**Background**
A rental firm hires out crop sprayers by the day to growers and contractors whose fields are too wet, steep or small for a tractor. It wants a multi-rotor spraying drone that carries its own tank and folds for transport. Crews change with every hire. The machines get dropped onto truck beds, filled in a hurry and hosed down at night.

**Goals**
- Carry 10 litres (10 kg) of spray liquid.
- Deliver 2.5 L/min at 3.5 bar through standard flat-fan tips in quarter-turn bayonet caps.
- Hover fully laden for at least 8 minutes, with a fifth of the charge left.
- Let one person open it, fold it and change its battery without tools.
- After the loss of any one rotor, keep enough lift to land.

**Constraints**
- Take-off mass at most 25 kg, where the crews' licence class ends.
- Folded, it fits a transport cage of 1,050 x 950 mm, 600 mm high.
- It uses the firm's existing battery: 12 cells, 44.4 V, 16 Ah, 152 x 230 x 94 mm, 4.3 kg, in a hard case.
- It survives laden landings on stubble with twice its weight on one side of the landing gear.
- It resists fertiliser, pesticide, sun and grit, and a rinse with a garden hose after each hire.
- Parts that crews break can be replaced singly with hand tools.
- 3,000 are made a year. It is a middle-priced product: cost matters, but so does the cost of a machine off hire.
- The maker has presses for plastics, rubber and light metals, sheet-metal and machining shops, finishing lines and electronics assembly. Trade suppliers provide profiles, tubes, castings, forgings, motors, pumps, fittings and fasteners.

---

**What has to be lifted**

The mass budget is 5.0 kg for the frame, 1.1 for the tank, 4.6 for six power units, 4.3 for the battery and 0.9 for pump and electronics. That makes 15.9 kg dry and 25.9 kg with 10 kg of liquid, or 254 N. This is already over the 25 kg limit, and I return to it in the check.

Two load cases size the structure. One is full thrust, 111 N at each rotor. The other is a landing with 2 x 254 = 508 N on one skid.

**Six rotors, as large as will fit**

Four rotors would be cheaper, but the loss of one leaves a four-rotor machine unable to balance. With six, the opposite rotor can be throttled back, and the other four still give 444 N. Eight rotors of the same size and spacing would stand on a radius of 351 / sin 22.5° = 917 mm, against 702 mm for six, so there would be longer arms to fold.

The rotors stand 702 mm apart and their tips reach 330 mm, which leaves 42 mm between discs. Hover is budgeted at 3.3 kW. The battery holds 44.4 x 16 = 710 Wh, and four fifths of that lasts 10.3 minutes. Discs of 500 mm would need about a third more power and would last 7.8 minutes, which is too short.

Each motor gives 1.4 N m continuously and 3.4 N m at peak. Peak torque makes about 118 N with these blades, a little over the 111 N of full thrust at 60 A. Hover needs 42 N a rotor, so about 3.4 x 42 / 118 = 1.2 N m. The motor drives the propeller directly. A 6000 bearing at the bottom of the shaft takes the thrust, and a 6801 above it steadies the rotor.

**Folding into a ring**

Arms that fold down would hang the motors 377 mm below the fold. With the arms 434 mm up, the 75 mm drums would end 20 mm above the ground, and the spray rods would point inward among the legs.

I fold the arms sideways instead, all the same way round, by 112°. Each tube then lies past its neighbour's fold, where a swinging clip holds it. The motors end 438 mm from the centre, and the folded plan is about 950 x 850 mm. The blades are hinged too, and lie back along the tubes.

**A fold lock that takes up its own wear**

At full thrust the fold carries 111 N x 0.377 m = 42 N m. A toggle latch is quicker, but once its pins wear the arm rocks. Here the two halves of the joint each carry half of a coarse thread, and a ribbed sleeve screws over both. The sleeve seats on a 7° cone, 2 mm short of the lugs, so 2 x tan 7° = 0.25 mm of radial wear can be taken up. The sleeve is 49 mm long, so its ends bear at least 42 / 0.049 = 0.86 kN.

Outside the fold is a carbon tube of 30 x 27 mm. Where it leaves the joint it sees 34 N m over 912 mm³, or 38 MPa. A notch and a locating screw keep the rotor's axis upright.

**Keeping the arms' moments out of the body**

At its outermost root bolt an inner arm carries 111 N x 0.59 m = 65 N m. A nylon body could hold this only with thick walls, and would creep. Two 2 mm aluminium plates, over and under all six arms, tie them together instead; each takes about 65 / 0.042 = 1.55 kN. The glass-filled nylon body then joins the legs to the arms and houses the electronics. The inner arms are octagonal extrusions, with lands inside for the threads.

**Liquid low, battery between tank and body**

The tank hangs between the legs on four clamps. A cradle in its top takes the battery, close to the middle of the machine. On the roof, the battery would put 4.3 kg above the rotors and cover the electronics. In the cradle it comes out to the rear on a tray: pull the plug, lift a latch, slide the tray back 14 mm and raise it off its studs.

The pump, rated at 5 L/min and 3.5 bar, sits under the tank beside a flow meter. Four 110-015 tips pass about 0.64 L/min each at 3.5 bar, or 2.56 L/min together. They hang under the two side rotors and the two front ones, in the downwash, 203 mm above the ground. A separate boom would be one more thing to fold. The rods hang in silicone roots, which give when something catches them.

**Legs for stubble**

Legs and skids are 18 mm aluminium tube, with a wall of 1.5 mm in the legs and 2.5 mm in the skids. With 254 N on a leg and no help from the tank, the lever to the socket's mouth is 130 mm. That gives 33 N m over 296 mm³, or 111 MPa, under half of the yield of 6061-T6. A skid that lands on one tip carries 508 N x 0.169 m = 86 N m at its tee. A 1.5 mm wall would see 290 MPa there, above the yield of 276 MPa; 2.5 mm gives 417 mm³ and 206 MPa. Foam sleeves on the skids take the first shock.

**How the families are made**

- Joints, clamps, tees and blades are needed in thousands, so they are moulded. The blades are then all trimmed to one moment, at some cost. The sleeves' and caps' threads are too deep to strip off a core and are cut on the lathe.
- The body's mould has no slides at 60°. The arm holes are drilled round, and rubber collars fill them.
- Motor bases, covers and bells are die cast, with bearing seats machined afterwards. Both seats in a base are bored in one set-up.
- The hub carries about 1.5 kN of pull from each blade, so it is forged, aged to T6 and milled.
- The tank is blow moulded in polyethylene, which stands up to the chemicals. Its mould opens along filler and sump.
- The arm plates are laser cut; 6,000 a year don't call for a die.

**Current and cables**

Six motors at 60 A draw 360 A. The main connector is rated at 250 A, with 380 A at peak, and feeds a pair of 25 mm² leads. Hover takes about 74 A. The battery's protection board has to let 360 A pass, and a chafed motor lead of 3.3 mm² that drew it all would heat by about 60 K a second and could start a fire. So each arm has a 60 A fuse, which must open at that current within a second. The six are soldered under the power board, between the sockets, and clear the hatch by 2 mm. Motor leads run inside the arms, with slack for the 43 mm that the fold draws. Spray hoses run below, in clips.

**Assembly and service**

Camera, tail lamp, board and hatch go into the body first, then the inner arms between their plates, the landing gear and the tank. Folds, outer arms and power units follow, then spray rods, electronics and canopy. Propellers and battery come last. Blades, spray rods and skids are changed from outside. For a whole outer arm the canopy and the flight controller's plate come off, and the arm's leads are unplugged and drawn out through the inner arm.

**Check against the brief**

- 10 litres: the tank should hold about 11; to be measured.
- 2.5 L/min at 3.5 bar: missed at the tips, as 3.5 bar is the pump's limit and the hoses lose some pressure. That loss is to be tested, and a pump chosen that gives 3.5 bar on top of it; it may weigh more. The tips are standard flat-fan ones in bayonet caps, as asked.
- 8 minutes: 10.3 worked out at 25.9 kg, and about 9.5 if the machine weighs 27.4 kg; to be tested in flight.
- No tools: met for folding, as sleeves and clips are worked by hand and each of a clip's two jaws springs with about 25 N, and for the battery, by its latch. Whether one person manages it all with ease is to be tried.
- One rotor lost: lift met, 444 N against 254 N. The four motors then need about 1.8 N m each, above their continuous 1.4 N m, so the crew must land at once. Neighbouring rotors turn opposite ways, so the four can't steer yaw apart from tilt. The flight controller must let yaw go and land the machine turning; that control has to be worked out, then tested.
- 25 kg: missed. The budget gives 25.9 kg, and adding up the pieces suggests about 17.4 kg dry, so 27.4 kg. Until mass comes out, crews in this class must part-fill, with 9.1 kg of liquid at best and perhaps 7.6 kg, less whatever the other changes here add. For a full tank, that addition and 17.4 - 15 = 2.4 kg must come out of frame and power units, whose strength then has to be worked out again. If it can't, will the buyer take the smaller fill?
- Existing battery: met for size; the tray is 154 x 245 mm inside, for 152 x 230 mm, and the battery's top lies over 20 mm under the hatch. The battery's leads must end in the main connector's plug.
- Cage: met, at about 950 x 850 x 509 mm in 1,050 x 950 x 600 mm.
- Landing: the tubes hold if both ends of the skid touch down together. With all 508 N on one tip, the skid holds at 206 MPa but the legs don't, so that case is missed. The legs stand 126 mm apart and the tip is 315 mm from the far one, so the nearer takes 508 x 315 / 126 = 1,270 N and, with no help from the tank, 5 x 111 = 555 MPa. The legs need a larger tube, with fittings to suit; both add mass. The nylon sockets and their screws are to be tested.
- Rinse, chemicals, sun and grit: gaskets, collars and bungs close the bay; to be tested. The motors are open at their vents, so coated windings and sealed bearings must be specified before release, as must UV stabiliser in the outer plastics. Oil-based sprays swell EPDM, so the tank's gaskets must be FKM unless a soak test clears them.
- Single replacement with hand tools: met for rods, legs and skids, which screws and screwed clamps hold. Missed for blades: all are made to one moment, but they are changed in pairs until a test shows that a new one balances a worn one that has taken up water. To be tested for outer arms, whose leads must be drawn through the inner arm. Missed for a blown arm fuse: it is soldered, so the whole power board has to be changed. The board needs fuses that bolt or plug in, and room for them above the hatch.
- Price: not costed; pieces, tooling and repairs must be costed before release.

Weak spots still open:
- The tank's wall may blow very thin at the root of its nose, and must be measured on first shots.
- The blade necks see an estimated 42 MPa at full thrust and need a fatigue test. One that breaks throws its blade, so they must be thickened unless the test shows ample life.
- The arm fuses must carry full thrust, open on smaller faults before the leads overheat, and break the battery's full short-circuit current. All three are to be tested.
- The compass sits in the nose, away from the main leads, but still feels their current. The maker calibrates it on each finished machine, at rest and under thrust; what error is left is to be tested.

**Still too heavy, and weak in the legs**

The model that follows doesn't yet have the lighter frame and power units, the larger legs with their fittings, the stronger pump or the changeable arm fuses, nor the thicker blade necks that are due unless their test shows ample life. All of them hold up its release.

design.py (build123d, millimetres) builds the pieces and their assembly, and ends with product, the parts list, where each made piece names the folder of its shop programs. Its other words: bodies: what moves as one, the first standing still; joins: how the copies of a body hold; joints: a tree, each at 0 in the pose drawn; stops: copies that meet at the end of a range; cables: drawn only; order: each copy with the way it comes from, and how far; show: about six seconds of the product at work; slings: cloth or cord fast to two bodies; limbs: a latch, tab or flap that bends as part of its piece; carries: the load of its use; yearly: how many are made in a year; spec: the ratings, loads, sizes and flows of such a product; drives: what moves each axis; tools: tool points with their payload; balances: it walks, flies, swims or balances. Part 1 of 4:

FILE: design.py
"""Six-rotor folding crop sprayer with a 10 litre tank. The nose points to -y."""

import functools
from math import cos, hypot, radians, sin, sqrt, tan

from build123d import *


DRAFT, FINE_DRAFT, BORE_DRAFT, DIE_DRAFT = 1, 0.7, 0.55, 2.5
CLEARANCE = {3: 3.4, 4: 4.5, 5: 5.5}
PITCH = {3: 0.5, 4: 0.7, 5: 0.8, 8: 1.25}
PILOT = 2.3  # for 2.9 tapping screws
RIDGE_H, RIDGE_PLAY, RIDGE_FLANK = 2, 0.3, 30  # coarse threads stand on their plain diameter, and overlap by 1.7 a side
FACING_STOCK = 0.4  # on castings
FORGE_DRAFT, FORGING_STOCK, FORGING_R = 3, 1, 1

# Airframe. In an arm's frame x runs outward, y to the hinge's side, and z = 0 is the tube's axis.
ARM_Z, ROTOR_R = 434, 702
ARM_ANGLES = range(0, 360, 60)
SPRAY_ARMS = (0, 3, 4, 5)

# Body and canopy; heights count from the arms' axis
RIM = [(150, 31), (119, 61), (102, 114), (42, 149)]
BODY_INSET, BODY_WALL = 3, 3
BODY_TOP, BODY_KNEE, BODY_BOTTOM = 31, -28, -48
FLOOR_INSETS = [20, 9, 9, 20, 20]  # side face, two waist faces, arm face, nose
FLOOR_TOP = BODY_BOTTOM + BODY_WALL
SADDLE_R, SADDLE_LEAN, SADDLE_W = (58, 124), 22, 45
ARM_HOLE = 47  # drilled round and filled by the collar, as the mould has no slides at 60 degrees
ROOT_BOLT_R, TOP_SCREW_R, DAMPER_R, CANOPY_SCREW_R = (76, 112), (67, 85, 103), 94, 138
ARM_PLATE_T, ARM_PLATE_BORE, ARM_PLATE_END, ARM_PLATE_HOLE = 2, 116, (120, 14), 4.2  # one plate over the arms' roots and one under them
ARM_PLATE_WINDOW_R, ARM_PLATE_WINDOW_D = 85, 32
CANOPY_BOSS_TOP, CANOPY_SEAT = 38, 42
HATCH_OPENING, HATCH_D, HATCH_T, HATCH_SCREW_R = 102, 132, 3, 60
HATCH_SCREW_ANGLES, WEEP_HOLE = range(30, 360, 60), 2
HATCH_SEAL_D, HATCH_SEAL_T, HATCH_GROOVE = (104, 111), 2, 1.3  # foam
PUMP_GROMMET, SIGNAL_GROMMETS, GROMMET_HOLE = (100, 34), [(80, 34), (80, -34)], 12  # the holes pass the leads' plugs
MAIN_LEAD_Y, MAIN_LEAD_Z, MAIN_GROMMET_HOLE = 10.5, -35, 14
MAIN_LEAD_D, PUMP_LEAD_D, SIGNAL_LEAD_D, MOTOR_LEAD_D, THROTTLE_LEAD_D = 10.5, 5, 3, 4.4, 2.5
BATTERY_LOOP_R, BATTERY_LEAD_OUT = 38, 10  # the battery's leads leave it straight, then loop forward to the plug
ARM_LEADS = [(MOTOR_LEAD_D, 4.5), (MOTOR_LEAD_D, -1.3), (THROTTLE_LEAD_D, -6)]  # plus, minus and throttle: diameter, y
TAIL_LAMP = [(-8, 8), (8, 8), (13, BODY_TOP), (-13, BODY_TOP)]
LENS_FLANGE_T, VENT_RIBS, VENT_PITCH = 1.5, 9, 10
CANOPY_WALL, SKIRT_BOTTOM, SKIRT_TOP = 2.4, 27, 35
SEAL_T, SEAL_SQUEEZE = 2, 0.4
SKIRT_PLAY, CANOPY_SEAL_T, CANOPY_SEAL_SQUEEZE, CANOPY_SEAL_W = 0.8, 2.5, 0.9, 3.5  # foam
BASE_DOME, FLANK_DOME, CHEEK_DOME, SPINE_DOME = (60, 570), (66, 460), (70.5, 395), (75, 370)  # crown height, radius
SPINE_FOOT = [(-165, 47), (-80, 54), (0, 56), (80, 52), (165, 42)]  # y, x
FLANK_FOOT = [(-165, 85), (-114, 96), (-67, 105), (-20, 110), (30, 107), (43, 88), (60, 82), (165, 60)]
CHEEK_PLAN = [(130, -175), (130, -44), (45, 14)]
CREASE_SLOPE = 46

# Electronics
BOARD_D, BOARD_T, BOARD_Z, BOARD_SCREW_R = 98, 3.2, -41, 42
BOARD_SCREW_ANGLES = range(45, 360, 90)
XT60_PINS, XT30_PINS, TERMINAL_PINS = (4.5, 7.2, 2, 1), (1.8, 5, 1, 2), (1.6, 2.54, 8, 8)  # hole, pitch, count along x, count along y
MOTOR_SOCKET_R, OUTLET_R, OUTLET_ANGLES = 35, 40, (30, 330)
FUSE_R, FUSE_ANGLES, ARM_FUSE = 31, range(30, 360, 60), (12, 10, 5)  # under the board, between the sockets' pins
TERMINAL_AT = [(0, 12.5), (0, -12.5)]
DAMPER_H, PLATE_T, PLATE_SIZE = 6, 1.5, (116, 184)
PLATE_SLOT_X, PLATE_SLOT = 38, (72, 16)
CONTROLLER, POWER_MODULE, RECEIVER, AERIAL = (48, 72, 17), (44, 34, 14), (24, 38, 12), (46, 12)
POWER_MODULE_AT, RECEIVER_AT, AERIAL_AT = (18, 68), (-24, 68), (0, -108)  # the compass lies in the nose, far from the main leads
CAMERA, CAMERA_Z, CAMERA_SCREW_X, ADAPTER_WALL, ADAPTER_H = (76, 23, 21), 2, 16, 2.5, 7
CAMERA_LEAD_HOLE = 10  # behind the camera; it passes the lead's plug
CAMERA_LAMP_AT, CAMERA_LENS_AT, CAMERA_SNOUT, BEZEL = (28, 3), (0, -2), 23, (15, 1.5)
CAMERA_MIDDLE = [(0, 20, 22, -15), (CAMERA[2], 18.5, 16, -14), (CAMERA_SNOUT, 17, 14.5, -12.5)]  # the raised middle: distance from the back, half width, crest, chin

# Inner arm and fold; the fold's pieces have their origin on the tube's axis, abreast of the hinge
ARM_W, ARM_H, ARM_CHAMFER, ARM_WALL, ARM_LENGTH, ARM_CORNER_R = 37, 40, 10, 1.5, 265, (2, 1)
LAND_W, LAND_T, TOP_LAND_W, TOP_LAND_T, KEY_HOLE = 6, 3.5, 9, 4.5, 7.5  # lands inside the arm take its threads; holes over the root bolts pass their heads
BUNG_R, BUNG_T, BUNG_SQUEEZE = 122, 5, 0.3
HINGE_R, HINGE_Y, FOLD_ANGLE = 325, 26, 112
SOCKET_MOUTH, SOCKET_FLOOR, SOCKET_WALL, STOP_FACE, ARM_PLAY = -64, -9, 3, -6.3, 0.12
ARM_START = HINGE_R + SOCKET_FLOOR - ARM_LENGTH
JOINT_SCREW_X = (-50, -22)
SEAT_RIB_W, SEAT_RIB_PLAY, SEAT_RIB_LEAD = 6, 0.05, 2  # a rib without draft on each face of the drafted socket seats the arm and backs the screws
LUG_GAP, LUG_TOP, LUG_FRONT, KNUCKLE_H, KNUCKLE_R = 20.3, 25, 8, 20, 6
CLIP_Y, CLIP_T, CLIP_W, CLIP_H, CLIP_WEB = -35, 9, 11, 19.7, 3  # thick at the pivot, wide at the jaws
CLIP_MOUTH, CLIP_JAW = 26, 17.7  # each jaw springs 2 as the tube passes, with about 25 N
CLIP_WASHER = (5.2, 10, 1)  # rubber, squeezed by a sixth between clip and lug
LUG_OUTLINE = [(-5.5, -41, 5), (LUG_FRONT, -41, 6), (LUG_FRONT, 34, 7), (-16, 34, 3), (-16, 10, 3), (-5.5, 0)]
LUG_POCKETS = [[(-10.5, 10), (-3.5, 2), (-1.5, 2), (-1.5, 18), (-7.5, 18), (-7.5, 10)], *([(x, y), (5.5, y), (5.5, y + l), (x, y + l)] for x, y, l in ((0.5, 2, 16), (-4, -15, 15.5), (-3.5, -28, 11.5)))]
THREAD_D, THREAD_PITCH, THREAD_ARC, THREAD_START, THREAD_TURNS = 40, 6, 176, 14, 3
CONE_START, CONE_ANGLE, CONE_EASE = 36, 7, 0.08  # the sleeve's cone meets the tongue first, and wedges it onto the stub
TONGUE_BORE, TONGUE_TIP, STUB_D, STUB_END, STUB_COLLAR_D, SHELL_D = 33.7, 47, 33.6, 67, 36.4, 38.2
SLEEVE_D, SLEEVE_END, SLEEVE_FLUTES, SLEEVE_TURNS, SLEEVE_TAKE_UP, SLEEVE_RELIEF = 51, 59, 24, 7, 2, 9
TUBE_D, TUBE_BORE, TUBE_LENGTH = 30, 27, 325
TUBE_NOTCH = (4, 6)  # it clocks the tube on a key in the fold
COLLAR_D, COLLAR_W, COLLAR_RIBS, COLLAR_SPIGOT, COLLAR_SQUEEZE = 51, 14, 40, 5, 0.3
HOSE_D, FEED_HOSE_D, ROD_HOSE_D = 8, 12, 6
SIDE_TEE_AT, SIDE_TEE_UP, SIDE_TEE_BEARING, FORK_ANGLE, FORK_PORT, FORK_STEM = (139, -27, 361), (0.05, -0.3, 1), 50, 32, 28, 19  # a Y at each side, whose branches splay up toward two arms
HOSE_CLIP_R, HOSE_CLIP_W, HOSE_CLIP_WALL = (229, 510), 6, 1.6

# Power unit; origin on the rotor's axis
DRUM_D, DRUM_BOTTOM, DECK_TOP, DRUM_WALL = 75, -15, 10, 3
CLAMP_D, CLAMP_MOUTH, CLAMP_END, CLAMP_SLIT = 36, -83, -39, 3
CLAMP_SCREW_X, CLAMP_SCREW_Z, CLAMP_EAR_Y = (-76, -65), -21.5, 9
TUBE_END = HINGE_R + TUBE_LENGTH - ROTOR_R
LOCATOR_X, LOCATOR_Z, LOCATOR_HOLE = -62, 19.5, 3.1  # the screw whose tip clocks the motor on the tube
CLAMP_RIB_X, CLAMP_RIB = range(-80, -43, 6), (2.6, 21, 10)  # thickness, reach, half height
COVER_T, COVER_PAD, COVER_SCREW_R, LAMP_X = 3, 2, 30.5, -30
COVER_SEAL_D, COVER_SEAL_T, COVER_REBATE = (66.4, 73.4), 1, 0.8
PHASE_PLUG_X, PHASE_PLUG, PHASE_PITCH, PHASE_PARTING = 23, (7.6, 21.6), 7, -1
LOWER_BEARING, UPPER_BEARING = (10, 26, 8, 15.1), (12, 21, 5, 14.9)  # 6000 and 6801: bore, outside, width, inner ring
LOWER_BEARING_Z, UPPER_BEARING_Z, POST_TOP = 5, 25, 31.5
LOWER_SEAT_D, UPPER_SEAT_D = LOWER_BEARING[1] + 0.03, UPPER_BEARING[1] + 0.03  # for retaining compound: a press fit would let go in the hot aluminium
STATOR_D, STATOR_H, STATOR_Z, STATOR_BORE, STATOR_SLOTS = 62, 15, 15.5, 27, 24
MAGNET_BORE, MAGNET_RING_D, MAGNET_Z, MAGNET_H, MAGNETS = 63, 69.4, 14.5, 17, 28
BELL_RIM, BELL_BOSS_BOTTOM, BELL_TOP, BELL_BOSS_R, BELL_BORE = 11.5, 33, 42, 18, 14
BELL_PROFILE = [(BELL_BOSS_R + 2, 41.3), (35.6, 40.7, 1), (35.9, 35.4), (36.9, 35, 0.8)]
VENT_Z, VENT_W, VENT_FLOOR_D, VANES, VANE_T = 35.4, 3, 63.6, 12, 2.6  # the vanes under the top throw the stator's air out through the vent
SHAFT_HEAD_D, SHAFT_HEAD_H, RELIEF = 16, 2.5, (0.8, 0.2)
HUB_TOP, HUB_W, HUB_SCREW_R, HUB_FLANGE_D, HUB_FLANGE_T, HUB_POST_D, BLADE_PIVOT_R = 50, 20, 13, 35, 4, 9, 30
STATOR_SEAT_D, COVER_TAP = STATOR_BORE - 0.06, (8.5, 11)
BLADE_EYE_D, BLADE_RIM_T, BLADE_BOSS_D, BLADE_EYE_T, BLADE_GATE_X, HUB_PLATE_T = 22, 6, 13, 8, -10.4, 2.5
PIVOT_D, PIVOT_SHOULDER, PIVOT_THREAD = 6, 14, (5, 6)
BLADE_BUSH, BLADE_WASHER = (PIVOT_D, 9, BLADE_EYE_T), (6.1, 18, 0.5)  # ISO 2795 bush
DISC_SPRING, DISC_FITTED = (6.2, 12.5, 0.35), 0.5  # DIN 2093 C 12.5, 0.8 high when free: 145 N as fitted, and 125 after 0.1 of wear
BLADE_Z = HUB_TOP + BLADE_WASHER[2] + BLADE_EYE_T / 2
DISC_Z = BLADE_Z + BLADE_EYE_T / 2 + BLADE_WASHER[2]
HUB_PLATE_Z = DISC_Z + DISC_FITTED
# Blade stations: distance from the pivot, leading edge, chord, pitch angle, thickness, thickness at the edges
BLADE = [(3, 10, 20, 0, 5.6, 3), (15, 11, 23, 2, 5.6, 3), (28, 12, 30, 12, 5.6, 2), (44, 13, 41, 20, 5.2, 1), (62, 14, 50, 21, 4.5, 0.7), (90, 14, 48, 18, 3.7, 0.7), (130, 13, 42, 15, 3, 0.7),
         (180, 11, 35, 12, 2.5, 0.7), (230, 9, 28, 10, 2, 0.7), (275, 7.5, 22, 9, 1.7, 0.7), (292, 6.5, 19, 8, 1.5, 0.7), (300, 3, 12, 8, 1.4, 0.7)]
BLADE_CONE = 0.8  # the blade is moulded rising, so that its own pull takes the thrust's bending off the neck
BLADE_CAMBER, BLADE_FOLD, BLADE_SWING = 0.04, 90, 119.5  # the swing ends on the hub's post

# Drop rod and nozzle, under the power unit
ROOT_Z = DRUM_BOTTOM - COVER_T - COVER_PAD
ROOT_LENGTH, ROOT_FLANGE_T, ROOT_SCREW_Y, ROOT_GRIP = 42, 4, 14.5, 22
ROOT_SPACER_D, ROOT_SQUEEZED, ROOT_SPACER_T = 4.5, 3.4, 0.5
ROD_D, ROD_WALL, ROD_LENGTH, ROD_HOLE_D, ROD_HOLE_AT = 14, 1.5, 138, 10, 35
NOZZLE_THREAD, NOZZLE_PITCH, NOZZLE_SPIGOT = 12, 1, 10  # M12 x 1
ROD_TOP = ROOT_Z - ROOT_LENGTH + ROOT_GRIP
NOZZLE_Z, NOZZLE_H = ROD_TOP - ROD_LENGTH, 28

# Landing gear; in a leg's frame z runs up the leg from the skid's axis, and x outward
SKID_X, SKID_LENGTH, SKID_WALL, FOAM_D, FOAM_LENGTH, FOAM_END = 248, 504, 2.5, 36, 172, 5
LEG_D, LEG_WALL, LEG_Y, LEG_LEAN, LEG_FOOT, LEG_LENGTH = 18, 1.5, 63, 21.5, 17, 370
SKID_Z = FOAM_D / 2
LEG_TOP = (ARM_Z + BODY_BOTTOM - SKID_Z) / cos(radians(LEG_LEAN))
LEG_TOP_X = SKID_X - LEG_TOP * sin(radians(LEG_LEAN))
RING_D, EAR_Y, EAR_TIP, EAR_SCREW_X, SLIT = 25, 6.5, 21, 16, 2
LEG_SOCKET_H, LEG_FLANGE_T, LEG_SCREW_AT = 42, 4.5, (-22, 11)
TEE_H, TEE_LENGTH, TEE_CROWN = 44, 40, 12
LEG_BOLT_Z, CROSS_HOLE, LEG_CLIP_S = -20, 3.2, 262
EAR_RAMP = [(RING_D / 2 + 0.3, -1), (EAR_TIP + 1, -1), (EAR_TIP + 1, 25), (RING_D / 2 + 0.9, 13), (RING_D / 2 + 0.3, 0)]
TANK_CLAMP_S, TANK_CLAMP_H, TANK_CLAMP_FOOT, TANK_SCREW_Y, FOOT_T = 210, 24, 13.5, 18.5, 4
BRACKET_S, BRACKET_H, MAIN_PLUG, MAIN_PLUG_X = 337, 16, (22, 46, 30), -13
SOCKET_FLANGE_T, SOCKET_BOLT_Y, SOCKET_EAR_D = 3, 30, 9

# Tank, in the product's frame. A facet is a point and the bearing and elevation of its normal; each is mirrored in x = 0.
TANK_WALL, TANK_EDGE_R, TANK_LEAN, TANK_TAIL = 3, 8, 10, 174
WAIST_Z, DECK_Z, SHOULDER_Z, GAP_Y, GAP_Z, BROW_Y, BROW_Z, NOSE_TIP, NOSE_Z = 188, 258, 280, 24, 267, -163, 245, -281, 238
TANK_AXIS = (0, -sin(radians(TANK_LEAN)), cos(radians(TANK_LEAN)))  # of filler and sump; the belly falls toward the sump, and the mould opens this way
NECK, BELLY, NECK_FOOT = Plane((0, -222, 266), (1, 0, 0), TANK_AXIS), Plane((0, -108, 126), (1, 0, 0), TANK_AXIS), 6
WAIST_X = SKID_X - (WAIST_Z - SKID_Z) * tan(radians(LEG_LEAN)) - TANK_CLAMP_FOOT / cos(radians(LEG_LEAN))  # the flanks lie along the legs, on the clamps' feet
TANK_END, TANK_QUARTER = ((0, TANK_TAIL, 180), 90, 11.5), ((149, 117, 183), 50, 15)
TANK_HULL = [((0, 0, SHOULDER_Z), 0, 90), ((0, 80, SHOULDER_Z), 90, 76), ((WAIST_X, 0, WAIST_Z), 0, LEG_LEAN), ((WAIST_X, 0, WAIST_Z), 0, -3), ((164, 0, 170), 0, -62),
             ((WAIST_X, 91, 186), 32, 20), ((WAIST_X, 91, 186), 32, -28), TANK_QUARTER, (TANK_QUARTER[0], 50, -45), TANK_END,
             ((WAIST_X, -91, WAIST_Z), -15, 21), ((WAIST_X, -91, WAIST_Z), -15, -12), ((152, -133, 208), -52, 12), ((152, -133, 208), -58, -16), ((0, -192, 232), -90, 20), ((0, -192, 232), -90, -16),
             ((0, -141, 120), -90, -52), (tuple(BELLY.origin), 90, TANK_LEAN - 90)]
TANK_NOSE = [(tuple(NECK.offset(-NECK_FOOT).origin), -90, 90 - TANK_LEAN), ((66, 0, NOSE_Z), 0, 6), ((66, 0, NOSE_Z), 0, -5), ((0, NOSE_TIP, NOSE_Z), -90, 2), ((44, NOSE_TIP, NOSE_Z), -45, 2),
             ((44, NOSE_TIP, NOSE_Z), -45, -30), ((0, NOSE_TIP, NOSE_Z - 2), -90, -52), ((0, -150, 0), 90, 0), ((0, 0, 168), 0, -90)]
SKY = ((0, 0, 330), 0, 90)
CRADLE = [((0, 0, DECK_Z), 0, -90), ((86, 0, DECK_Z), 0, -9), ((0, -128, DECK_Z), -90, -14), ((0, 230, 0), 90, 0), SKY]  # the battery's bed between the shoulders, open to the rear
BROW = [((0, BROW_Y, BROW_Z), 90, -78), ((0, BROW_Y, BROW_Z), 90, -3), ((94, BROW_Y, BROW_Z), -8, -4), ((0, -260, 0), -90, 0), SKY]  # it leaves an open recess on either side of the nose
SHOULDER_GAP = [((0, 0, GAP_Z), 0, -90), ((0, GAP_Y, GAP_Z), 90, -45), ((0, -GAP_Y, GAP_Z), -90, -45), ((200, 0, 0), 0, 0), SKY]  # between the legs, under the main plug
TANK_HOLLOWS = [(CRADLE, 5, 5), (BROW, 6, 5), (SHOULDER_GAP, 8, 4.5)]  # facets, radius in the corners, radius over the rim
NOSE_BLEND, NECK_BLEND, SUMP_BLEND = 7, 2, 4
SCOOP_AT, SCOOP, SCOOP_LEAN, SCOOP_SLOPE = (40, 66), [(17, -4), (12, 48)], 6, 40  # where it leaves the quarter's face, and its floor across and down from there
TAIL_PANEL, TAIL_PANEL_H = [(69, 6.5), (69, 42), (53, 50), (50, 72)], 2.5  # across and up the tail
INSERT_LENGTH, POCKET_SPARE, POCKET_LEAD = {4: 6, 5: 8}, 2, 0.5
TAIL_INSERT_X, TAIL_INSERT_UP, SHOULDER_INSERT_AT = 38, (15, 64), (109, 64)
NECK_D, NECK_H, NECK_PITCH, CAP_D, CAP_RIM, CAP_WALL, CAP_LOBES, VENT_D = 80, 22, 5, 106, 5.2, 3, 12, 6
CAP_SKIRT, CAP_NUT_WALL = 2.2, 4.4  # the lobed skirt stands clear of the threaded ring
NECK_THREAD_START, NECK_TURNS, CAP_RELIEF, GASKET_SEAT = 7.5, 1.25, 6, 1.2  # of the filler and the sump alike
CAP_CEILING = NECK_H + SEAL_T - SEAL_SQUEEZE
CAP_TOP = CAP_CEILING + CAP_WALL
TETHER_T, TETHER_W, TETHER_Z, TETHER_REACH, TETHER_EYE_D, TETHER_RING_D = 2, 12, 3, 66, 28, 104
SUMP_D, SUMP_BOSS = 37, 34
OUTLET_THREAD, OUTLET_PITCH = 13.16, 1.337  # G 1/4
PUMP_Y, PUMP_FEET, PUMP_AXIS, PUMP_PORT_Y = 195, (31, 18), -29, 46
METER_AT, METER_FEET, METER_AXIS, FOOT_PLATE = (68, 112), 22, -17, 3

# Battery and tray; heights count from the tank's deck
BATTERY, BATTERY_Y, BATTERY_FACET, BATTERY_CORNER = (152, 230, 94), -3, (43, 13), 5  # 12 cells, 16 Ah
GAUGE_Z, GAUGE_X, GAUGE_PITCH, BUTTON_X = 80, 16, 10, 44
BATTERY_GRIP, BATTERY_ARCH, BATTERY_CHANNEL, BATTERY_OUTLET = (-8, 62, 59, 67), (-13, 37, -14, 31), (-43, -25, 0, BATTERY[2]), (-70, -53, 48, 77)  # on its rear face: x from and to, z from and to
TRAY_T, TRAY_WALL, TRAY_RIM, TRAY_FLANGE_X, TRAY_BACK, TRAY_BACK_X = 2.4, 2.8, 24, 88, 127, 60
TRAY_CHEEK = [(66, TRAY_RIM + TRAY_WALL), (84, 56), (108, 56), (TRAY_BACK, 30)]  # y, z
GRIP_T, GRIP_SAG, GRIP_RIB_T, GRIP_PITCH, GRIP_POCKETS = 8, 3, 1.8, 8.4, 7  # the rear wall, with its chevron ribs
LATCH_ROOT, LATCH_TIP, LATCH_HALF, LATCH_SLIT, LATCH_ROOM, LATCH_LIFT = 88, 163, 22, 1.5, 6.5, 3  # a finger lifts the tongue 3 degrees, off the lock pin
TRAY_STUD_AT, TRAY_STUD, KEYHOLE_D, KEYHOLE_TRAVEL = (54, 92), (7, 2.5), 12, 14  # shoulder of a DIN 923 M5 screw
LOCK_PIN_Y, LOCK_PIN_HEAD = 143, (9, 2)
TRAY_SLOT, TRAY_SLOT_AT, TRAY_SLOT_PITCH, TRAY_SLOTS, TRAY_SLOT_ANGLE = (50, 8), (33, -8), 24, 6, 25
PAD, PAD_X = (12, 170, 6), (-68, 0, 68)
BATTERY_LIFT = TRAY_T + PAD[2]
STRAP_Y, STRAP_W, STRAP_T, STRAP_SLOT_X = (-50, 50), 25, 1.5, (81, 84)


def slope(angle):
    return tan(radians(angle))


def polar(r, angle):
    return r * cos(radians(angle)), r * sin(radians(angle))


# Where the neighbour's folded tube passes an arm: the clip reaches it square on
FOLDED_MOTOR = (Rot(0, 0, -60) * Pos(HINGE_R, HINGE_Y) * Rot(0, 0, FOLD_ANGLE) * Pos(ROTOR_R - HINGE_R, -HINGE_Y)).position
CLIP_REACH = round((FOLDED_MOTOR - Vector(HINGE_R, CLIP_Y)).dot(Vector(*polar(1, FOLD_ANGLE - 150))), 1)
CLIP_SWING = FOLD_ANGLE + 30


# ---------------------------------------------------------------- sketches and features that recur

def level(z):
    return Plane.XY.offset(z)


def across(x):
    return Plane.YZ.offset(x)


def outline(points, plane=Plane.XY):
    """A face through points (u, v) or (u, v, corner radius), looking along the plane's normal."""
    if sum(a[0] * b[1] - b[0] * a[1] for a, b in zip(points, [*points[1:], points[0]])) < 0:
        points = points[::-1]
    face = Face(Wire.make_polygon([p[:2] for p in points]))
    for u, v, radius in (p for p in points if len(p) == 3):
        face = face.fillet_2d(radius, [min(face.vertices(), key=lambda c: hypot(c.X - u, c.Y - v))])
    return plane.from_local_coords(face)


def oblong(u0, u1, v0, v1, plane=Plane.XY, radius=None):
    return outline([(u, v, radius) if radius else (u, v) for u, v in ((u0, v0), (u1, v0), (u1, v1), (u0, v1))], plane)


def disc(d, plane=Plane.XY, at=(0, 0)):
    return Face(Wire.make_circle(d / 2, plane.shift_origin(plane.from_local_coords(at))))


def half_section(points):
    """(radius, z) points, to revolve about z."""
    return outline(points, Plane.XZ)


def both_sides(points):
    """A right half, closed by its mirror image."""
    return [*points, *((-p[0], *p[1:]) for p in reversed(points))]


def four_sides(quarter):
    return both_sides([*((p[0], -p[1], *p[2:]) for p in reversed(quarter)), *quarter])


def corners(x, y):
    return [(x, y), (-x, y), (-x, -y), (x, -y)]


def octagon(grow=0.0):
    """The inner arm's section, grown all round."""
    w, h, c = ARM_W / 2 + grow, ARM_H / 2 + grow, ARM_CHAMFER + grow * (2 - sqrt(2))
    return four_sides([(w, h - c), (w - c, h)])


def hole(at, along, d, depth, **finish):
    """A drilled hole. With tap=, d is the thread's size."""
    return dict(at=Vector(at), along=Vector(along).normalized(), d=d, depth=depth, **finish)


def cut(*tools):
    add(list(tools), mode=Mode.SUBTRACT)


def drill(holes):
    def bit(h, d, depth):
        return Solid.make_cylinder(d / 2, depth + 1, Plane(h["at"] - h["along"], z_dir=h["along"]))
    if holes:
        cut(*(bit(h, h["d"], h.get("tap_depth", h["depth"])) for h in holes))
    if blind := [bit(h, h["d"] - PITCH[h["d"]], h["depth"]) for h in holes if "tap_depth" in h]:
        cut(*blind)


def seat(h, lift=0.0):
    """Where a screw or insert that goes into the hole h sits."""
    return Plane(h["at"] - h["along"] * lift, z_dir=-h["along"]).location


def pin(d, z0, z1, at=(0, 0), angle=FINE_DRAFT):
    """A drafted boss or core pin: d at z0, widening toward z1."""
    way = 1 if z1 > z0 else -1
    return Solid.make_cone(d / 2, d / 2 + abs(z1 - z0) * slope(angle), abs(z1 - z0), Plane((*at, z0), z_dir=(0, 0, way)))


def helical(d, pitch, z, turns, r0, r1, width):
    """A right-handed trapezoid between the radii r0 and r1, which is width wide at r1; its middle begins at z."""
    foot = width / 2 + (r1 - r0) * slope(RIDGE_FLANK)
    section = half_section([(r0, z - foot), (r1, z - width / 2), (r1, z + width / 2), (r0, z + foot)])
    return Solid.sweep(section, Wire([Edge.make_helix(pitch, pitch * turns, (d + RIDGE_H) / 2, (0, 0, z))]), is_frenet=True)


def thread_tip(pitch):
    """The width of the ridge's crest, and of the floor of the nut's groove."""
    return pitch / 2 - 1.3


def ridge(d, pitch, start, turns):
    """The ridge of a coarse thread on the plain diameter d."""
    return helical(d, pitch, start, turns, d / 2 - 0.4, d / 2 + RIDGE_H, thread_tip(pitch))


def nut_radii(d):
    """A nut's bore, and the floor of its groove and relief."""
    return d / 2 + RIDGE_PLAY, d / 2 + RIDGE_H + RIDGE_PLAY


NUT_SHIFT = 0.15  # of the groove against the ridge: the loaded flanks bear, and the play lies behind the others
NUT_RUN_OUT = 2  # how far the groove runs on into the relief


def cut_nut_thread(d, pitch, start, mouth, relief, place=Pos()):
    """Bore, lead-in, relief (from, to) and groove of the nut for the ridge that begins at z = start."""
    bore, floor = nut_radii(d)
    cut(place * Solid.revolve(half_section([(0, mouth), (bore + 0.8, mouth), (bore, mouth + 0.8), (bore, relief[0]), (floor + 0.1, relief[0]), (floor + 0.1, relief[1]), (0, relief[1])]), 360, Axis.Z))
    z = start + NUT_SHIFT - 2 * pitch
    while (turns := min(1, (relief[0] + NUT_RUN_OUT - z) / pitch)) > 0:
        cut(place * helical(d, pitch, z, turns, bore - 0.2, floor, thread_tip(pitch)))
        z += pitch


ALONG_ARM = Plane((0, 0, 0), (0, 1, 0), (1, 0, 0)).location  # turns a piece's z outward along the arm, and its y up
UNDER = Rot(180, 0, 0)


# ---------------------------------------------------------------- body and canopy

def plan(inset, extra=(0, 0, 0, 0, 0)):
    """The canopy's rim, each of its edges moved inward by inset and its own extra."""
    chain = [Vector(p) for p in [(RIM[0][0], -RIM[0][1]), *RIM, (-RIM[-1][0], RIM[-1][1])]]
    normals = [(b - a).normalized().cross(Vector(0, 0, 1)) for a, b in zip(chain, chain[1:])]
    lines = [(n, n.dot(a) - inset - e) for n, a, e in zip(normals, chain, extra)]
    return four_sides([((c * m.Y - d * n.Y) / n.cross(m).Z, (d * n.X - c * m.X) / n.cross(m).Z) for (n, c), (m, d) in zip(lines, lines[1:])])


def wall_inset(z):
    return BODY_INSET + (BODY_TOP - z) * slope(DRAFT)


@functools.cache
def tub(wall=0.0):
    """The body's outer shape, or with a wall the room in it."""
    top = BODY_TOP + bool(wall)
    rings = [(plan(wall_inset(top) + wall), top), (plan(wall_inset(BODY_KNEE) + wall), BODY_KNEE + 0.4 * wall), (plan(0.4 * wall + BODY_INSET, [e + 0.3 * wall * (e < 15) for e in FLOOR_INSETS]), BODY_BOTTOM + wall)]
    return Solid.make_loft([outline(points, level(z)).outer_wire() for points, z in rings], ruled=True)


def run(half, start, end):
    """A symmetric section (y, z) drawn along an arm between two leaning ends, each (x, lean)."""
    return Solid.make_loft([Wire.make_polygon([(x + z * slope(lean), y, z) for y, z in both_sides(half)]) for x, lean in (start, end)], ruled=True)


FLAT_Z, CROWN_Y, CROWN_Z = ARM_H / 2 - ARM_CHAMFER, ARM_W / 2 - ARM_CHAMFER, ARM_H / 2
SADDLE_TOP = -CROWN_Z - ARM_PLATE_T
SADDLE_UNDERSIDE = SADDLE_TOP - BODY_WALL
SADDLE_END = SADDLE_R[0] - BODY_BOTTOM * slope(SADDLE_LEAN)


def saddle(wall=0.0):
    """The hollow pedestal under an arm's root, or with a wall the pocket in it, which is open downward."""
    foot, top = BODY_BOTTOM - 1 if wall else FLOOR_TOP - 1, SADDLE_TOP - wall
    return run([(SADDLE_W / 2 - wall - (z - BODY_BOTTOM) * slope(DRAFT), z) for z in (foot, top)], (SADDLE_END + wall / cos(radians(SADDLE_LEAN)), SADDLE_LEAN), (SADDLE_R[1] - wall, -DRAFT))


NOSE = Plane((0, wall_inset(CAMERA_Z) - RIM[-1][1], CAMERA_Z), (1, 0, 0), (0, -cos(radians(DRAFT)), -sin(radians(DRAFT))))
TAIL = Plane((0, RIM[-1][1] - wall_inset(0), 0), (-1, 0, 0), (0, cos(radians(DRAFT)), -sin(radians(DRAFT))))
CAMERA_FIXINGS = [(-CAMERA_SCREW_X, CLEARANCE[3]), (CAMERA_SCREW_X, CLEARANCE[3]), (0, CAMERA_LEAD_HOLE)]
NOSE_HOLES = [hole(NOSE.from_local_coords((x, 0)), -NOSE.z_dir, d, BODY_WALL + 2) for x, d in CAMERA_FIXINGS]
MAIN_WALL = Rot(0, 0, 180) * Pos(SADDLE_END + MAIN_LEAD_Z * slope(SADDLE_LEAN), 0, MAIN_LEAD_Z) * Rot(0, 90 + SADDLE_LEAN, 0)  # the end of the saddle over the main socket; z leads out of the bay
MAIN_GROMMETS = [MAIN_WALL * Pos(0, y) for y in (-MAIN_LEAD_Y, MAIN_LEAD_Y)]
BODY_HOLES = [*NOSE_HOLES, *(hole((*polar(RIM[0][0], a), 0), (*polar(-1, a), 0), ARM_HOLE, BODY_INSET + BODY_WALL + 4, angle=180) for a in ARM_ANGLES),
              *(hole((place * Pos(0, 0, BODY_WALL)).position, -Plane(place).z_dir, MAIN_GROMMET_HOLE, BODY_WALL + 2) for place in MAIN_GROMMETS)]
LEG_SCREWS = [p for side in (-1, 1) for p in corners(LEG_TOP_X + LEG_SCREW_AT[0], LEG_Y + side * LEG_SCREW_AT[1])]


def make_body(drilled=True):
    vent_rib = Solid.make_loft([oblong(-w, w, y0, y1, level(z)).outer_wire() for w, y0, y1, z in ((1.6, 142.5, 144.5, BODY_KNEE - 1), (1.2, 127, 137, BODY_BOTTOM + 2))], ruled=True)
    hatch_screws = [polar(HATCH_SCREW_R, a) for a in HATCH_SCREW_ANGLES]
    with BuildPart() as body:
        add(tub())
        cut(tub(BODY_WALL), Solid.extrude(outline(both_sides([TAIL_LAMP[1], TAIL_LAMP[2], (TAIL_LAMP[2][0], 40)]), TAIL.offset(6)), TAIL.z_dir * -12))
        with PolarLocations(0, len(ARM_ANGLES)):
            add(saddle())
            add(saddle(BODY_WALL), mode=Mode.SUBTRACT)
        with Locations(*[((i - VENT_RIBS // 2) * VENT_PITCH, 0) for i in range(VENT_RIBS)]):
            add(vent_rib)
        add([*(pin(11.6, FLOOR_TOP + 11, FLOOR_TOP, at, DRAFT) for at in LEG_SCREWS), *(pin(7.2, FLOOR_TOP + 10, FLOOR_TOP, at, DRAFT) for at in hatch_screws)])
        cut(*(pin(5.78, BODY_BOTTOM + 11, BODY_BOTTOM, at, BORE_DRAFT) for at in LEG_SCREWS), *(pin(PILOT - 0.1, BODY_BOTTOM + 11, BODY_BOTTOM, at) for at in hatch_screws))
        with BuildSketch(level(BODY_BOTTOM)):
            Circle(HATCH_OPENING / 2)
            with Locations(PUMP_GROMMET, *SIGNAL_GROMMETS):
                Circle(GROMMET_HOLE / 2)
        with BuildSketch(level(SADDLE_UNDERSIDE)):
            with Locations(*[polar(r, a) for r in ROOT_BOLT_R for a in ARM_ANGLES]):
                Circle(CLEARANCE[4] / 2)
        extrude(amount=BODY_WALL, mode=Mode.SUBTRACT)
        if drilled:
            drill(BODY_HOLES)
    return body.part


ARM_PLATE_OUTLINE = [tuple(Vector(ARM_PLATE_END[0], side * ARM_PLATE_END[1]).rotate(Axis.Z, a))[:2] for a in ARM_ANGLES for side in (-1, 1)]
ARM_PLATE_HOLES = [((0, 0), ARM_PLATE_BORE), *((polar(ARM_PLATE_WINDOW_R, a + 30), ARM_PLATE_WINDOW_D) for a in ARM_ANGLES),
                   *((polar(r, a), ARM_PLATE_HOLE) for a in ARM_ANGLES for r in (*ROOT_BOLT_R, *TOP_SCREW_R, DAMPER_R))]


def make_arm_plate():  # the pair ties the six arms together, so that their moments stay out of the nylon
    with BuildPart() as plate:
        with BuildSketch():
            add(outline([(*p, 6) for p in ARM_PLATE_OUTLINE]))
            add([disc(d, at=at) for at, d in ARM_PLATE_HOLES], mode=Mode.SUBTRACT)
        extrude(amount=ARM_PLATE_T)
    return plate.part


def dome(crown, radius):
    return Solid.make_sphere(radius, Plane((0, 0, crown - radius), (0, 0, -1), (1, 0, 0)))


def raised(foot, stands_on, ruled):
    """A panel with sloping flanks that leave the dome stands_on along the line foot."""
    crown, radius = stands_on
    reach, sections = 1 / slope(CREASE_SLOPE), []
    for y, x in foot:
        z = crown - radius + sqrt(radius ** 2 - x ** 2 - y ** 2)
        sections.append(Wire.make_polygon([(u, y, v) for u, v in both_sides([(x + 7 * reach, z - 7), (x - 20 * reach, z + 20)])]))
    return Solid.make_loft(sections, ruled)


@functools.cache
def roof():
    """The canopy's top: a dome, raised flanks, higher cheeks ahead of the crease, and the spine."""
    cheek_zone = Solid.make_loft([outline(both_sides([(x, y + shift) for x, y in CHEEK_PLAN]), level(z)).outer_wire() for z, shift in ((20, 40), (80, -24))], ruled=True)
    flanks = raised(FLANK_FOOT, BASE_DOME, True)
    panels = flanks & dome(*FLANK_DOME).fuse(dome(*CHEEK_DOME) & cheek_zone)
    return dome(*BASE_DOME).fuse(panels).fuse(raised(SPINE_FOOT, FLANK_DOME, False) & dome(*SPINE_DOME))


def bevelled(rings):
    return Solid.make_loft([outline(plan(inset), level(z)).outer_wire() for inset, z in rings], ruled=True)


LEDGE_Z, LEDGE_INSET = BODY_TOP + CANOPY_SEAL_T - CANOPY_SEAL_SQUEEZE, BODY_INSET + BODY_WALL


@functools.cache
def canopy_room():
    rebate = [(BODY_INSET - SKIRT_PLAY - 0.15, SKIRT_BOTTOM - 1), (BODY_INSET - SKIRT_PLAY, LEDGE_Z)]
    vault = bevelled([(LEDGE_INSET, LEDGE_Z - 1), (LEDGE_INSET + 0.2, SKIRT_TOP + 2), (27, 62), (29, 90)]) & roof().translate((0, 0, -CANOPY_WALL))
    return vault.fuse(bevelled(rebate))


def lens_notch(grow=0.0):
    """The notch in the skirt through which the tail lens shows."""
    half = TAIL_LAMP[2][0] + 0.5
    return Solid.extrude(outline(both_sides([(half + 0.5 + grow, SKIRT_BOTTOM - 1), (half + grow, BODY_TOP + grow + 0.3)]), Plane.XZ.offset(BODY_INSET - RIM[-1][1])), (0, 2 * BODY_INSET, 0))


def make_canopy():
    with BuildPart() as canopy:
        screws = [polar(CANOPY_SCREW_R, a) for a in ARM_ANGLES]
        add(bevelled([(0, SKIRT_BOTTOM), (0.3, SKIRT_TOP), (22, 62), (24, 90)]))
        add(roof(), mode=Mode.INTERSECT)
        cut(canopy_room().cut(*(pin(10.8, CANOPY_BOSS_TOP, CANOPY_SEAT + 10, at, DIE_DRAFT) for at in screws)))
        cut(*(pin(7.4, CANOPY_SEAT, CANOPY_SEAT + 10, at, DIE_DRAFT).fuse(pin(CLEARANCE[3], CANOPY_BOSS_TOP, CANOPY_SEAT, at)) for at in screws))
        cut(lens_notch())
    return canopy.part


CANOPY_SEAL = (LEDGE_INSET - CANOPY_SEAL_W, LEDGE_INSET)


def make_canopy_gasket():  # self-adhesive, in the canopy's rebate
    with BuildPart() as gasket:
        extrude(outline(plan(CANOPY_SEAL[0])), CANOPY_SEAL_T)
        extrude(outline(plan(CANOPY_SEAL[1])), CANOPY_SEAL_T, mode=Mode.SUBTRACT)
    return gasket.part


def make_hatch():  # origin on the face that meets the body
    boss_top = BOARD_Z - BODY_BOTTOM
    with BuildPart() as hatch:
        revolve(half_section([(0, 0), (HATCH_D / 2, 0), (HATCH_D / 2 - 0.1, -HATCH_T, 1.5), (0, -HATCH_T)]), Axis.Z)
        with BuildSketch():
            Circle(HATCH_SEAL_D[1] / 2 + 1)
            Circle(HATCH_SEAL_D[0] / 2 - 0.8, mode=Mode.SUBTRACT)
        extrude(amount=-HATCH_GROOVE, mode=Mode.SUBTRACT)
        revolve(half_section([(HATCH_OPENING / 2 - 2, 0), (HATCH_OPENING / 2 - 0.2, 0), (HATCH_OPENING / 2 - 0.6, 2.5), (HATCH_OPENING / 2 - 1.8, 2.5)]), Axis.Z)
        for a in BOARD_SCREW_ANGLES:
            extrude(disc(7, at=polar(BOARD_SCREW_R, a)), boss_top, taper=DRAFT)
            cut(pin(PILOT - 0.1, -1.2, boss_top, polar(BOARD_SCREW_R, a)))
        for a in HATCH_SCREW_ANGLES:
            cut(pin(3.2, 0, -HATCH_T, polar(HATCH_SCREW_R, a)))
        cut(pin(WEEP_HOLE, -HATCH_T, 0))
    return hatch.part


def flat_ring(bore, outside, thickness):
    with BuildPart() as ring:
        with BuildSketch():
            Circle(outside / 2)
            Circle(bore / 2, mode=Mode.SUBTRACT)
        extrude(amount=thickness)
    return ring.part


def make_hatch_gasket():
    return flat_ring(*HATCH_SEAL_D, HATCH_SEAL_T)


SOCKET_PLACES, OUTLET_PLACES, FUSE_PLACES = ([Rot(0, 0, a) * Pos(r, 0) for a in angles] for r, angles in ((MOTOR_SOCKET_R, ARM_ANGLES), (OUTLET_R, OUTLET_ANGLES), (FUSE_R, FUSE_ANGLES)))


def make_power_board():
    with BuildPart() as board:
        with BuildSketch():
            Circle(BOARD_D / 2)
            with Locations(*[polar(BOARD_SCREW_R, a) for a in BOARD_SCREW_ANGLES]):
                Circle(1.6, mode=Mode.SUBTRACT)
            for places, (d, pitch, rows, columns) in ((SOCKET_PLACES, XT60_PINS), (OUTLET_PLACES, XT30_PINS), (TERMINAL_AT, TERMINAL_PINS)):
                with Locations(*places):
                    with GridLocations(pitch, pitch, rows, columns):
                        Circle(d / 2, mode=Mode.SUBTRACT)
        extrude(amount=BOARD_T)
    return board.part


DAMPERS = corners(*polar(DAMPER_R, 60))


def make_controller_plate():
    with BuildPart() as plate:
        with BuildSketch():
            RectangleRounded(*PLATE_SIZE, 10)
            with Locations((0, AERIAL_AT[1] / 2)):
                SlotCenterToCenter(-AERIAL_AT[1], AERIAL[0], rotation=90)
            with Locations(*DAMPERS):
                Circle(CLEARANCE[3] / 2, mode=Mode.SUBTRACT)
            with GridLocations(2 * PLATE_SLOT_X, 0, 2, 1):
                SlotOverall(*PLATE_SLOT, rotation=90, mode=Mode.SUBTRACT)
        extrude(amount=PLATE_T)
    return plate.part

def camera_middle(z, half, crest, chin):
    return outline(both_sides([(half - 11, chin, 5), (half, chin + 9, 4), (half, crest - 5, 3), (half - 3, crest, 2)]), level(z))


def camera_back(grow, z=0.0):
    """The outline of the camera's back, grown all round."""
    with BuildSketch(level(z), mode=Mode.PRIVATE) as back:
        with Locations((0, CAMERA_LAMP_AT[1])):
            SlotOverall(*CAMERA[:2])
        add(camera_middle(*CAMERA_MIDDLE[0]))
        offset(amount=grow, kind=Kind.INTERSECTION)
    return back.sketch.face()


def make_camera_adapter():  # origin on the body's nose, z forward
    with BuildPart() as adapter:
        extrude(camera_back(ADAPTER_WALL), ADAPTER_H, taper=DRAFT)
        extrude(camera_back(0.3, ADAPTER_H), ADAPTER_WALL - ADAPTER_H, taper=DRAFT, mode=Mode.SUBTRACT)
        for x, d in CAMERA_FIXINGS:
            cut(pin(d, 0, ADAPTER_WALL, (x, 0)))
    return adapter.part


def make_tail_lens():  # origin on the body's rear wall, z rearward
    face = [(x * 0.99, z + 0.05 * (1 if z < BODY_TOP else -2)) for x, z in TAIL_LAMP]
    with BuildPart() as lens:
        extrude(outline(face, level(-BODY_WALL)), BODY_WALL, taper=DRAFT)
        extrude(outline(both_sides([(7.5, 8.5), (12.4, BODY_TOP - 0.4)])), 1.5, taper=20)
        extrude(outline(both_sides([(11, 5), (16, face[-1][1])]), level(-BODY_WALL - LENS_FLANGE_T)), LENS_FLANGE_T)
        extrude(outline(both_sides([(6.4, 10.5), (10, 25)]), level(-BODY_WALL - LENS_FLANGE_T)), BODY_WALL + 1, taper=DRAFT, mode=Mode.SUBTRACT)
    return lens.part


# ---------------------------------------------------------------- arms and folds

JOINT_SCREWS = [hole((x, side * (ARM_W / 2 + SOCKET_WALL + 0.1), 0) if side else (x, 0, ARM_H / 2 + SOCKET_WALL), (0, -side, 0) if side else (0, 0, -1), CLEARANCE[3], 5) for side in (0, 1, -1) for x in JOINT_SCREW_X]
INNER_ARM_HOLES = [
    *(hole((r - ARM_START, 0, ARM_H / 2 * side), (0, 0, -side), d, 7) for r in ROOT_BOLT_R for side, d in ((1, KEY_HOLE), (-1, ARM_PLATE_HOLE))),
    *(hole((r - ARM_START, 0, ARM_H / 2), (0, 0, -1), d, 8, tap=d) for d, radii in ((4, TOP_SCREW_R), (3, (DAMPER_R, CANOPY_SCREW_R))) for r in radii),
    *(hole(h["at"] + h["along"] * (SOCKET_WALL + 0.1 * abs(h["along"].Y)) + Vector(HINGE_R - ARM_START, 0, 0), h["along"], 3, 7, tap=3) for h in JOINT_SCREWS)]
ARM_LANDS = [(-TOP_LAND_W / 2, TOP_LAND_W / 2, ARM_H / 2 - TOP_LAND_T, ARM_H / 2), *((side * (ARM_W / 2 - LAND_T), side * ARM_W / 2, -LAND_W / 2, LAND_W / 2) for side in (1, -1))]


def make_inner_arm():
    with BuildPart() as arm:
        extrude(outline([(*p, ARM_CORNER_R[0]) for p in octagon()], across(0)), ARM_LENGTH)
        extrude(outline([(*p, ARM_CORNER_R[1]) for p in octagon(-ARM_WALL)], across(0)), ARM_LENGTH, mode=Mode.SUBTRACT)
        for land in ARM_LANDS:
            extrude(oblong(*land, across(0)), ARM_LENGTH)
        drill(INNER_ARM_HOLES)
    return arm.part


def make_arm_bung():  # z along the arm. It is slit with a knife to take the leads, and the slit closes in the arm
    with BuildPart() as bung:
        with BuildSketch():
            add(outline([(*p, ARM_CORNER_R[1]) for p in octagon(BUNG_SQUEEZE - ARM_WALL)]))
            add([oblong(*land) for land in ARM_LANDS], mode=Mode.SUBTRACT)
            add([disc(d, at=(y, 0)) for d, y in ARM_LEADS], mode=Mode.SUBTRACT)
        extrude(amount=BUNG_T)
    return bung.part


def make_root_collar():  # z along the arm, from the body's wall; its spigot seals between hole and arm
    spigot = ARM_HOLE / 2 + COLLAR_SQUEEZE
    with BuildPart() as collar:
        revolve(half_section([(0, -COLLAR_SPIGOT), (spigot - 1, -COLLAR_SPIGOT), (spigot, 1.5 - COLLAR_SPIGOT), (spigot, 0), (COLLAR_D / 2, 0), (COLLAR_D / 2 - 0.3, COLLAR_W - 1.5), (COLLAR_D / 2 - 1.5, COLLAR_W), (0, COLLAR_W)]), Axis.Z)
        with BuildSketch(level(3)):
            with PolarLocations(COLLAR_D / 2, COLLAR_RIBS):
                Rectangle(2, 1.6)
        extrude(amount=COLLAR_W, mode=Mode.SUBTRACT)
        extrude(outline([(*p, 2) for p in octagon(-COLLAR_SQUEEZE)]), COLLAR_W, both=True, mode=Mode.SUBTRACT)
    return collar.part


def half_shell(profile, side):
    """A profile (x, radius) revolved through the thread's arc, on the side +y or -y."""
    return Solid.revolve(outline(profile), THREAD_ARC, Axis.X).rotate(Axis.X, 90 - 90 * side - THREAD_ARC / 2)


def cone(x):
    """The radius of the fold's locking cone."""
    return THREAD_D / 2 - (x - CONE_START) * slope(CONE_ANGLE)


def half_thread(profile, side):
    """Each half of the fold carries half of one thread; the halves line up when the arm is straight."""
    turns = ALONG_ARM * Rot(0, 0, -90) * ridge(THREAD_D, THREAD_PITCH, THREAD_START, THREAD_TURNS)
    return Solid.revolve(outline(profile), 360, Axis.X).rotate(Axis.X, 90).fuse(turns) & half_shell([(-10, 10), (-10, 30), (60, 30), (60, 10)], side)


def lug_gap(side, start=0.0):
    """The room between the hinge lugs (side 1) or the clip's lugs (side -1), opening toward that side."""
    ends = [(side * y, STOP_FACE + (HINGE_Y - y) * slope(FINE_DRAFT), LUG_GAP - 0.2 + y * slope(FINE_DRAFT)) for y in (start, 80)]
    return Solid.make_loft([Wire.make_polygon([(x, y, z) for x, z in ((back, -h), (60, -h), (60, h), (back, h))]) for y, back, h in ends], ruled=True)


def fold_gaps():
    """The hinge's gap, which runs on into the tongue's bore, and the clip's."""
    bore = Solid.make_cylinder(TONGUE_BORE / 2 + 1, 80, across(-10))
    return lug_gap(1).fuse(lug_gap(1, -TONGUE_BORE) & bore), lug_gap(-1) - bore


def arm_socket():
    """The room for the inner arm's end between its ribs, and the cables' way through its floor."""
    ends = ((SOCKET_MOUTH, ARM_PLAY + (SOCKET_FLOOR - SOCKET_MOUTH) * slope(BORE_DRAFT)), (SOCKET_FLOOR, ARM_PLAY))
    socket = Solid.make_loft([outline([(*p, 1.5) for p in octagon(play)], across(x)).outer_wire() for x, play in ends], ruled=True)
    rib = [ends[0], (SOCKET_MOUTH + SEAT_RIB_LEAD, SEAT_RIB_PLAY), (SOCKET_FLOOR, SEAT_RIB_PLAY), (SOCKET_FLOOR, SOCKET_WALL), (SOCKET_MOUTH, SOCKET_WALL)]
    rim = [Vector(0, *p) for p in octagon()]
    planes = [Plane((a + b) / 2, (1, 0, 0), b - a) for a, b in zip(rim, [*rim[1:], rim[0]])]
    ribs = [Solid.extrude(outline(rib, plane.offset(-SEAT_RIB_W / 2)), plane.z_dir * SEAT_RIB_W) for plane in planes]
    return socket.cut(*ribs).fuse(Solid.make_cone(TUBE_BORE / 2, TUBE_BORE / 2 - 0.2, 4, across(SOCKET_FLOOR)))


PIVOT_HOLES = [hole((0, HINGE_Y, LUG_TOP), (0, 0, -1), 5.2, 2 * LUG_TOP + 2), hole((0, CLIP_Y, LUG_TOP), (0, 0, -1), 5.2, 2 * LUG_TOP + 2)]


def make_inner_half(drilled=True):
    w, h = ARM_W / 2 + SOCKET_WALL, ARM_H / 2 + SOCKET_WALL
    shell = both_sides([(CROWN_Y + 1.3, -h), (w - 0.1, -FLAT_Z - 1.3), (w + 0.1, 0), (w - 0.1, FLAT_Z + 1.3), (CROWN_Y + 1.3, h)])
    with BuildPart() as half:
        extrude(outline(LUG_OUTLINE), LUG_TOP, taper=FINE_DRAFT)
        for pocket in LUG_POCKETS:
            extrude(outline(pocket, level(LUG_TOP - 2.9)), 2.9, mode=Mode.SUBTRACT)
        loft([oblong(-12.8, -9.4, 13.3, 30.5, level(1.5)), oblong(-13.2, -9, 12.9, 30.9, level(LUG_TOP))], ruled=True, mode=Mode.SUBTRACT)
        mirror(about=Plane.XY)
        extrude(outline(shell, across(SOCKET_MOUTH)), -SOCKET_MOUTH - 5)
        extrude(disc(13, level(h - 1), (sum(JOINT_SCREW_X) / 2, 0)), 2.5, taper=10)
        cut(*fold_gaps())
        add(half_thread([(-7, TONGUE_BORE / 2), (-7, 21.8), (LUG_FRONT - 0.8, 21.8), (LUG_FRONT - 0.3, THREAD_D / 2), (CONE_START, THREAD_D / 2), (TONGUE_TIP - 0.5, cone(TONGUE_TIP - 0.5)),
                         (TONGUE_TIP, cone(TONGUE_TIP) - 0.4), (TONGUE_TIP, TONGUE_BORE / 2 + 0.3), (TONGUE_TIP - 0.3, TONGUE_BORE / 2)], -1))
        cut(arm_socket())
        if drilled:
            drill(JOINT_SCREWS + PIVOT_HOLES)
    return half.part


KNUCKLE_HOLE = [hole((0, HINGE_Y, KNUCKLE_H), (0, 0, -1), 5.1, 2 * KNUCKLE_H + 2)]
STUB_ROOT = -5.6


def make_outer_half(drilled=True):
    with BuildPart() as half:
        with BuildSketch():
            with Locations((0, HINGE_Y)):
                Circle(KNUCKLE_R)
            add(oblong(-2.85, 2.85, 3, HINGE_Y))
        extrude(amount=KNUCKLE_H, taper=FINE_DRAFT)
        cut(pin(4.2, 0, KNUCKLE_H, (0, HINGE_Y), DRAFT))
        mirror(about=Plane.XY)
        revolve(outline([(STUB_ROOT, 0), (STUB_ROOT, STUB_D / 2 - 0.5), (0, STUB_D / 2), (TONGUE_TIP + 0.3, STUB_D / 2), (TONGUE_TIP + 1.5, STUB_COLLAR_D / 2), (STUB_END - 1, STUB_COLLAR_D / 2), (STUB_END, STUB_COLLAR_D / 2 - 1), (STUB_END, 0)]), Axis.X)
        add(half_thread([(STUB_ROOT + 0.3, 15), (STUB_ROOT + 2, SHELL_D / 2), (LUG_FRONT, SHELL_D / 2), (LUG_FRONT + 2, THREAD_D / 2), (CONE_START - CONE_EASE / slope(CONE_ANGLE), THREAD_D / 2), (TONGUE_TIP, cone(TONGUE_TIP) - CONE_EASE),
                         (TONGUE_TIP + 2, STUB_COLLAR_D / 2 - 0.5), (TONGUE_TIP + 2, 15)], 1))
        revolve(outline([(STUB_ROOT, 0), (STUB_ROOT, TUBE_BORE / 2 + 0.2), (0, TUBE_BORE / 2), (0, TUBE_D / 2 + 0.02), (STUB_END, TUBE_D / 2 + 0.02 + STUB_END * slope(BORE_DRAFT)), (STUB_END, 0)]), Axis.X, mode=Mode.SUBTRACT)
        loft([oblong(TUBE_BORE / 2 + g, TUBE_D / 2 + 0.5, g - TUBE_NOTCH[0] / 2, TUBE_NOTCH[0] / 2 - g, across(x)) for x, g in ((0, 0.05), (TUBE_NOTCH[1] - 0.5, 0.15))], ruled=True)
        if drilled:
            drill(KNUCKLE_HOLE)
    return half.part


def make_outer_arm():  # z along the arm, from the fold
    with BuildPart() as arm:
        add(tube(TUBE_D, (TUBE_D - TUBE_BORE) / 2, TUBE_LENGTH, [hole((0, TUBE_D / 2, ROTOR_R + LOCATOR_X - HINGE_R), (0, -1, 0), LOCATOR_HOLE, 3)]))
        extrude(oblong(0, TUBE_D, -TUBE_NOTCH[0] / 2, TUBE_NOTCH[0] / 2), TUBE_NOTCH[1], mode=Mode.SUBTRACT)
    return arm.part


SLEEVE_SEAT = LUG_FRONT + SLEEVE_TAKE_UP
SLEEVE_LENGTH, SLEEVE_CONE = SLEEVE_END - SLEEVE_SEAT, CONE_START + 1 - SLEEVE_SEAT
SLEEVE_THREAD = dict(d=THREAD_D, pitch=THREAD_PITCH, start=THREAD_START - SLEEVE_SEAT, mouth=0, relief=(SLEEVE_CONE - SLEEVE_RELIEF, SLEEVE_CONE))


def make_lock_sleeve(threaded=True):  # z along the arm, from its mouth; it seats on its cone, clear of the lugs
    r, nose, wide, cone_end = SLEEVE_D / 2, STUB_COLLAR_D / 2 + 0.15, cone(SLEEVE_SEAT + SLEEVE_CONE), TONGUE_TIP + 1.5
    with BuildPart() as sleeve:
        revolve(half_section([(wide + SLEEVE_CONE * slope(BORE_DRAFT), 0), (r, 0), (r - 0.6, 35), (nose + 2.2, SLEEVE_LENGTH), (nose, SLEEVE_LENGTH), (cone(cone_end), cone_end - SLEEVE_SEAT), (wide, SLEEVE_CONE)]), Axis.Z)
        flute = Solid.make_loft([oblong(r - d, r + 2, -w, w, level(z)).outer_wire() for z, d, w in ((4, 0.7, 1), (SLEEVE_LENGTH, 1.6, 1.7))], ruled=True)
        with PolarLocations(0, SLEEVE_FLUTES):
            add(flute, mode=Mode.SUBTRACT)
        if threaded:
            cut_nut_thread(**SLEEVE_THREAD)
    return sleeve.part


CLIP_HOLE = [hole((0, CLIP_H, 0), (0, -1, 0), 5.1, 2 * CLIP_H + 2)]


def pivot_cores():
    return [Solid.make_cone(2.1, 2.1 + CLIP_H * slope(DRAFT), CLIP_H, Plane((0, 0, 0), z_dir=(0, side, 0))) for side in (1, -1)]
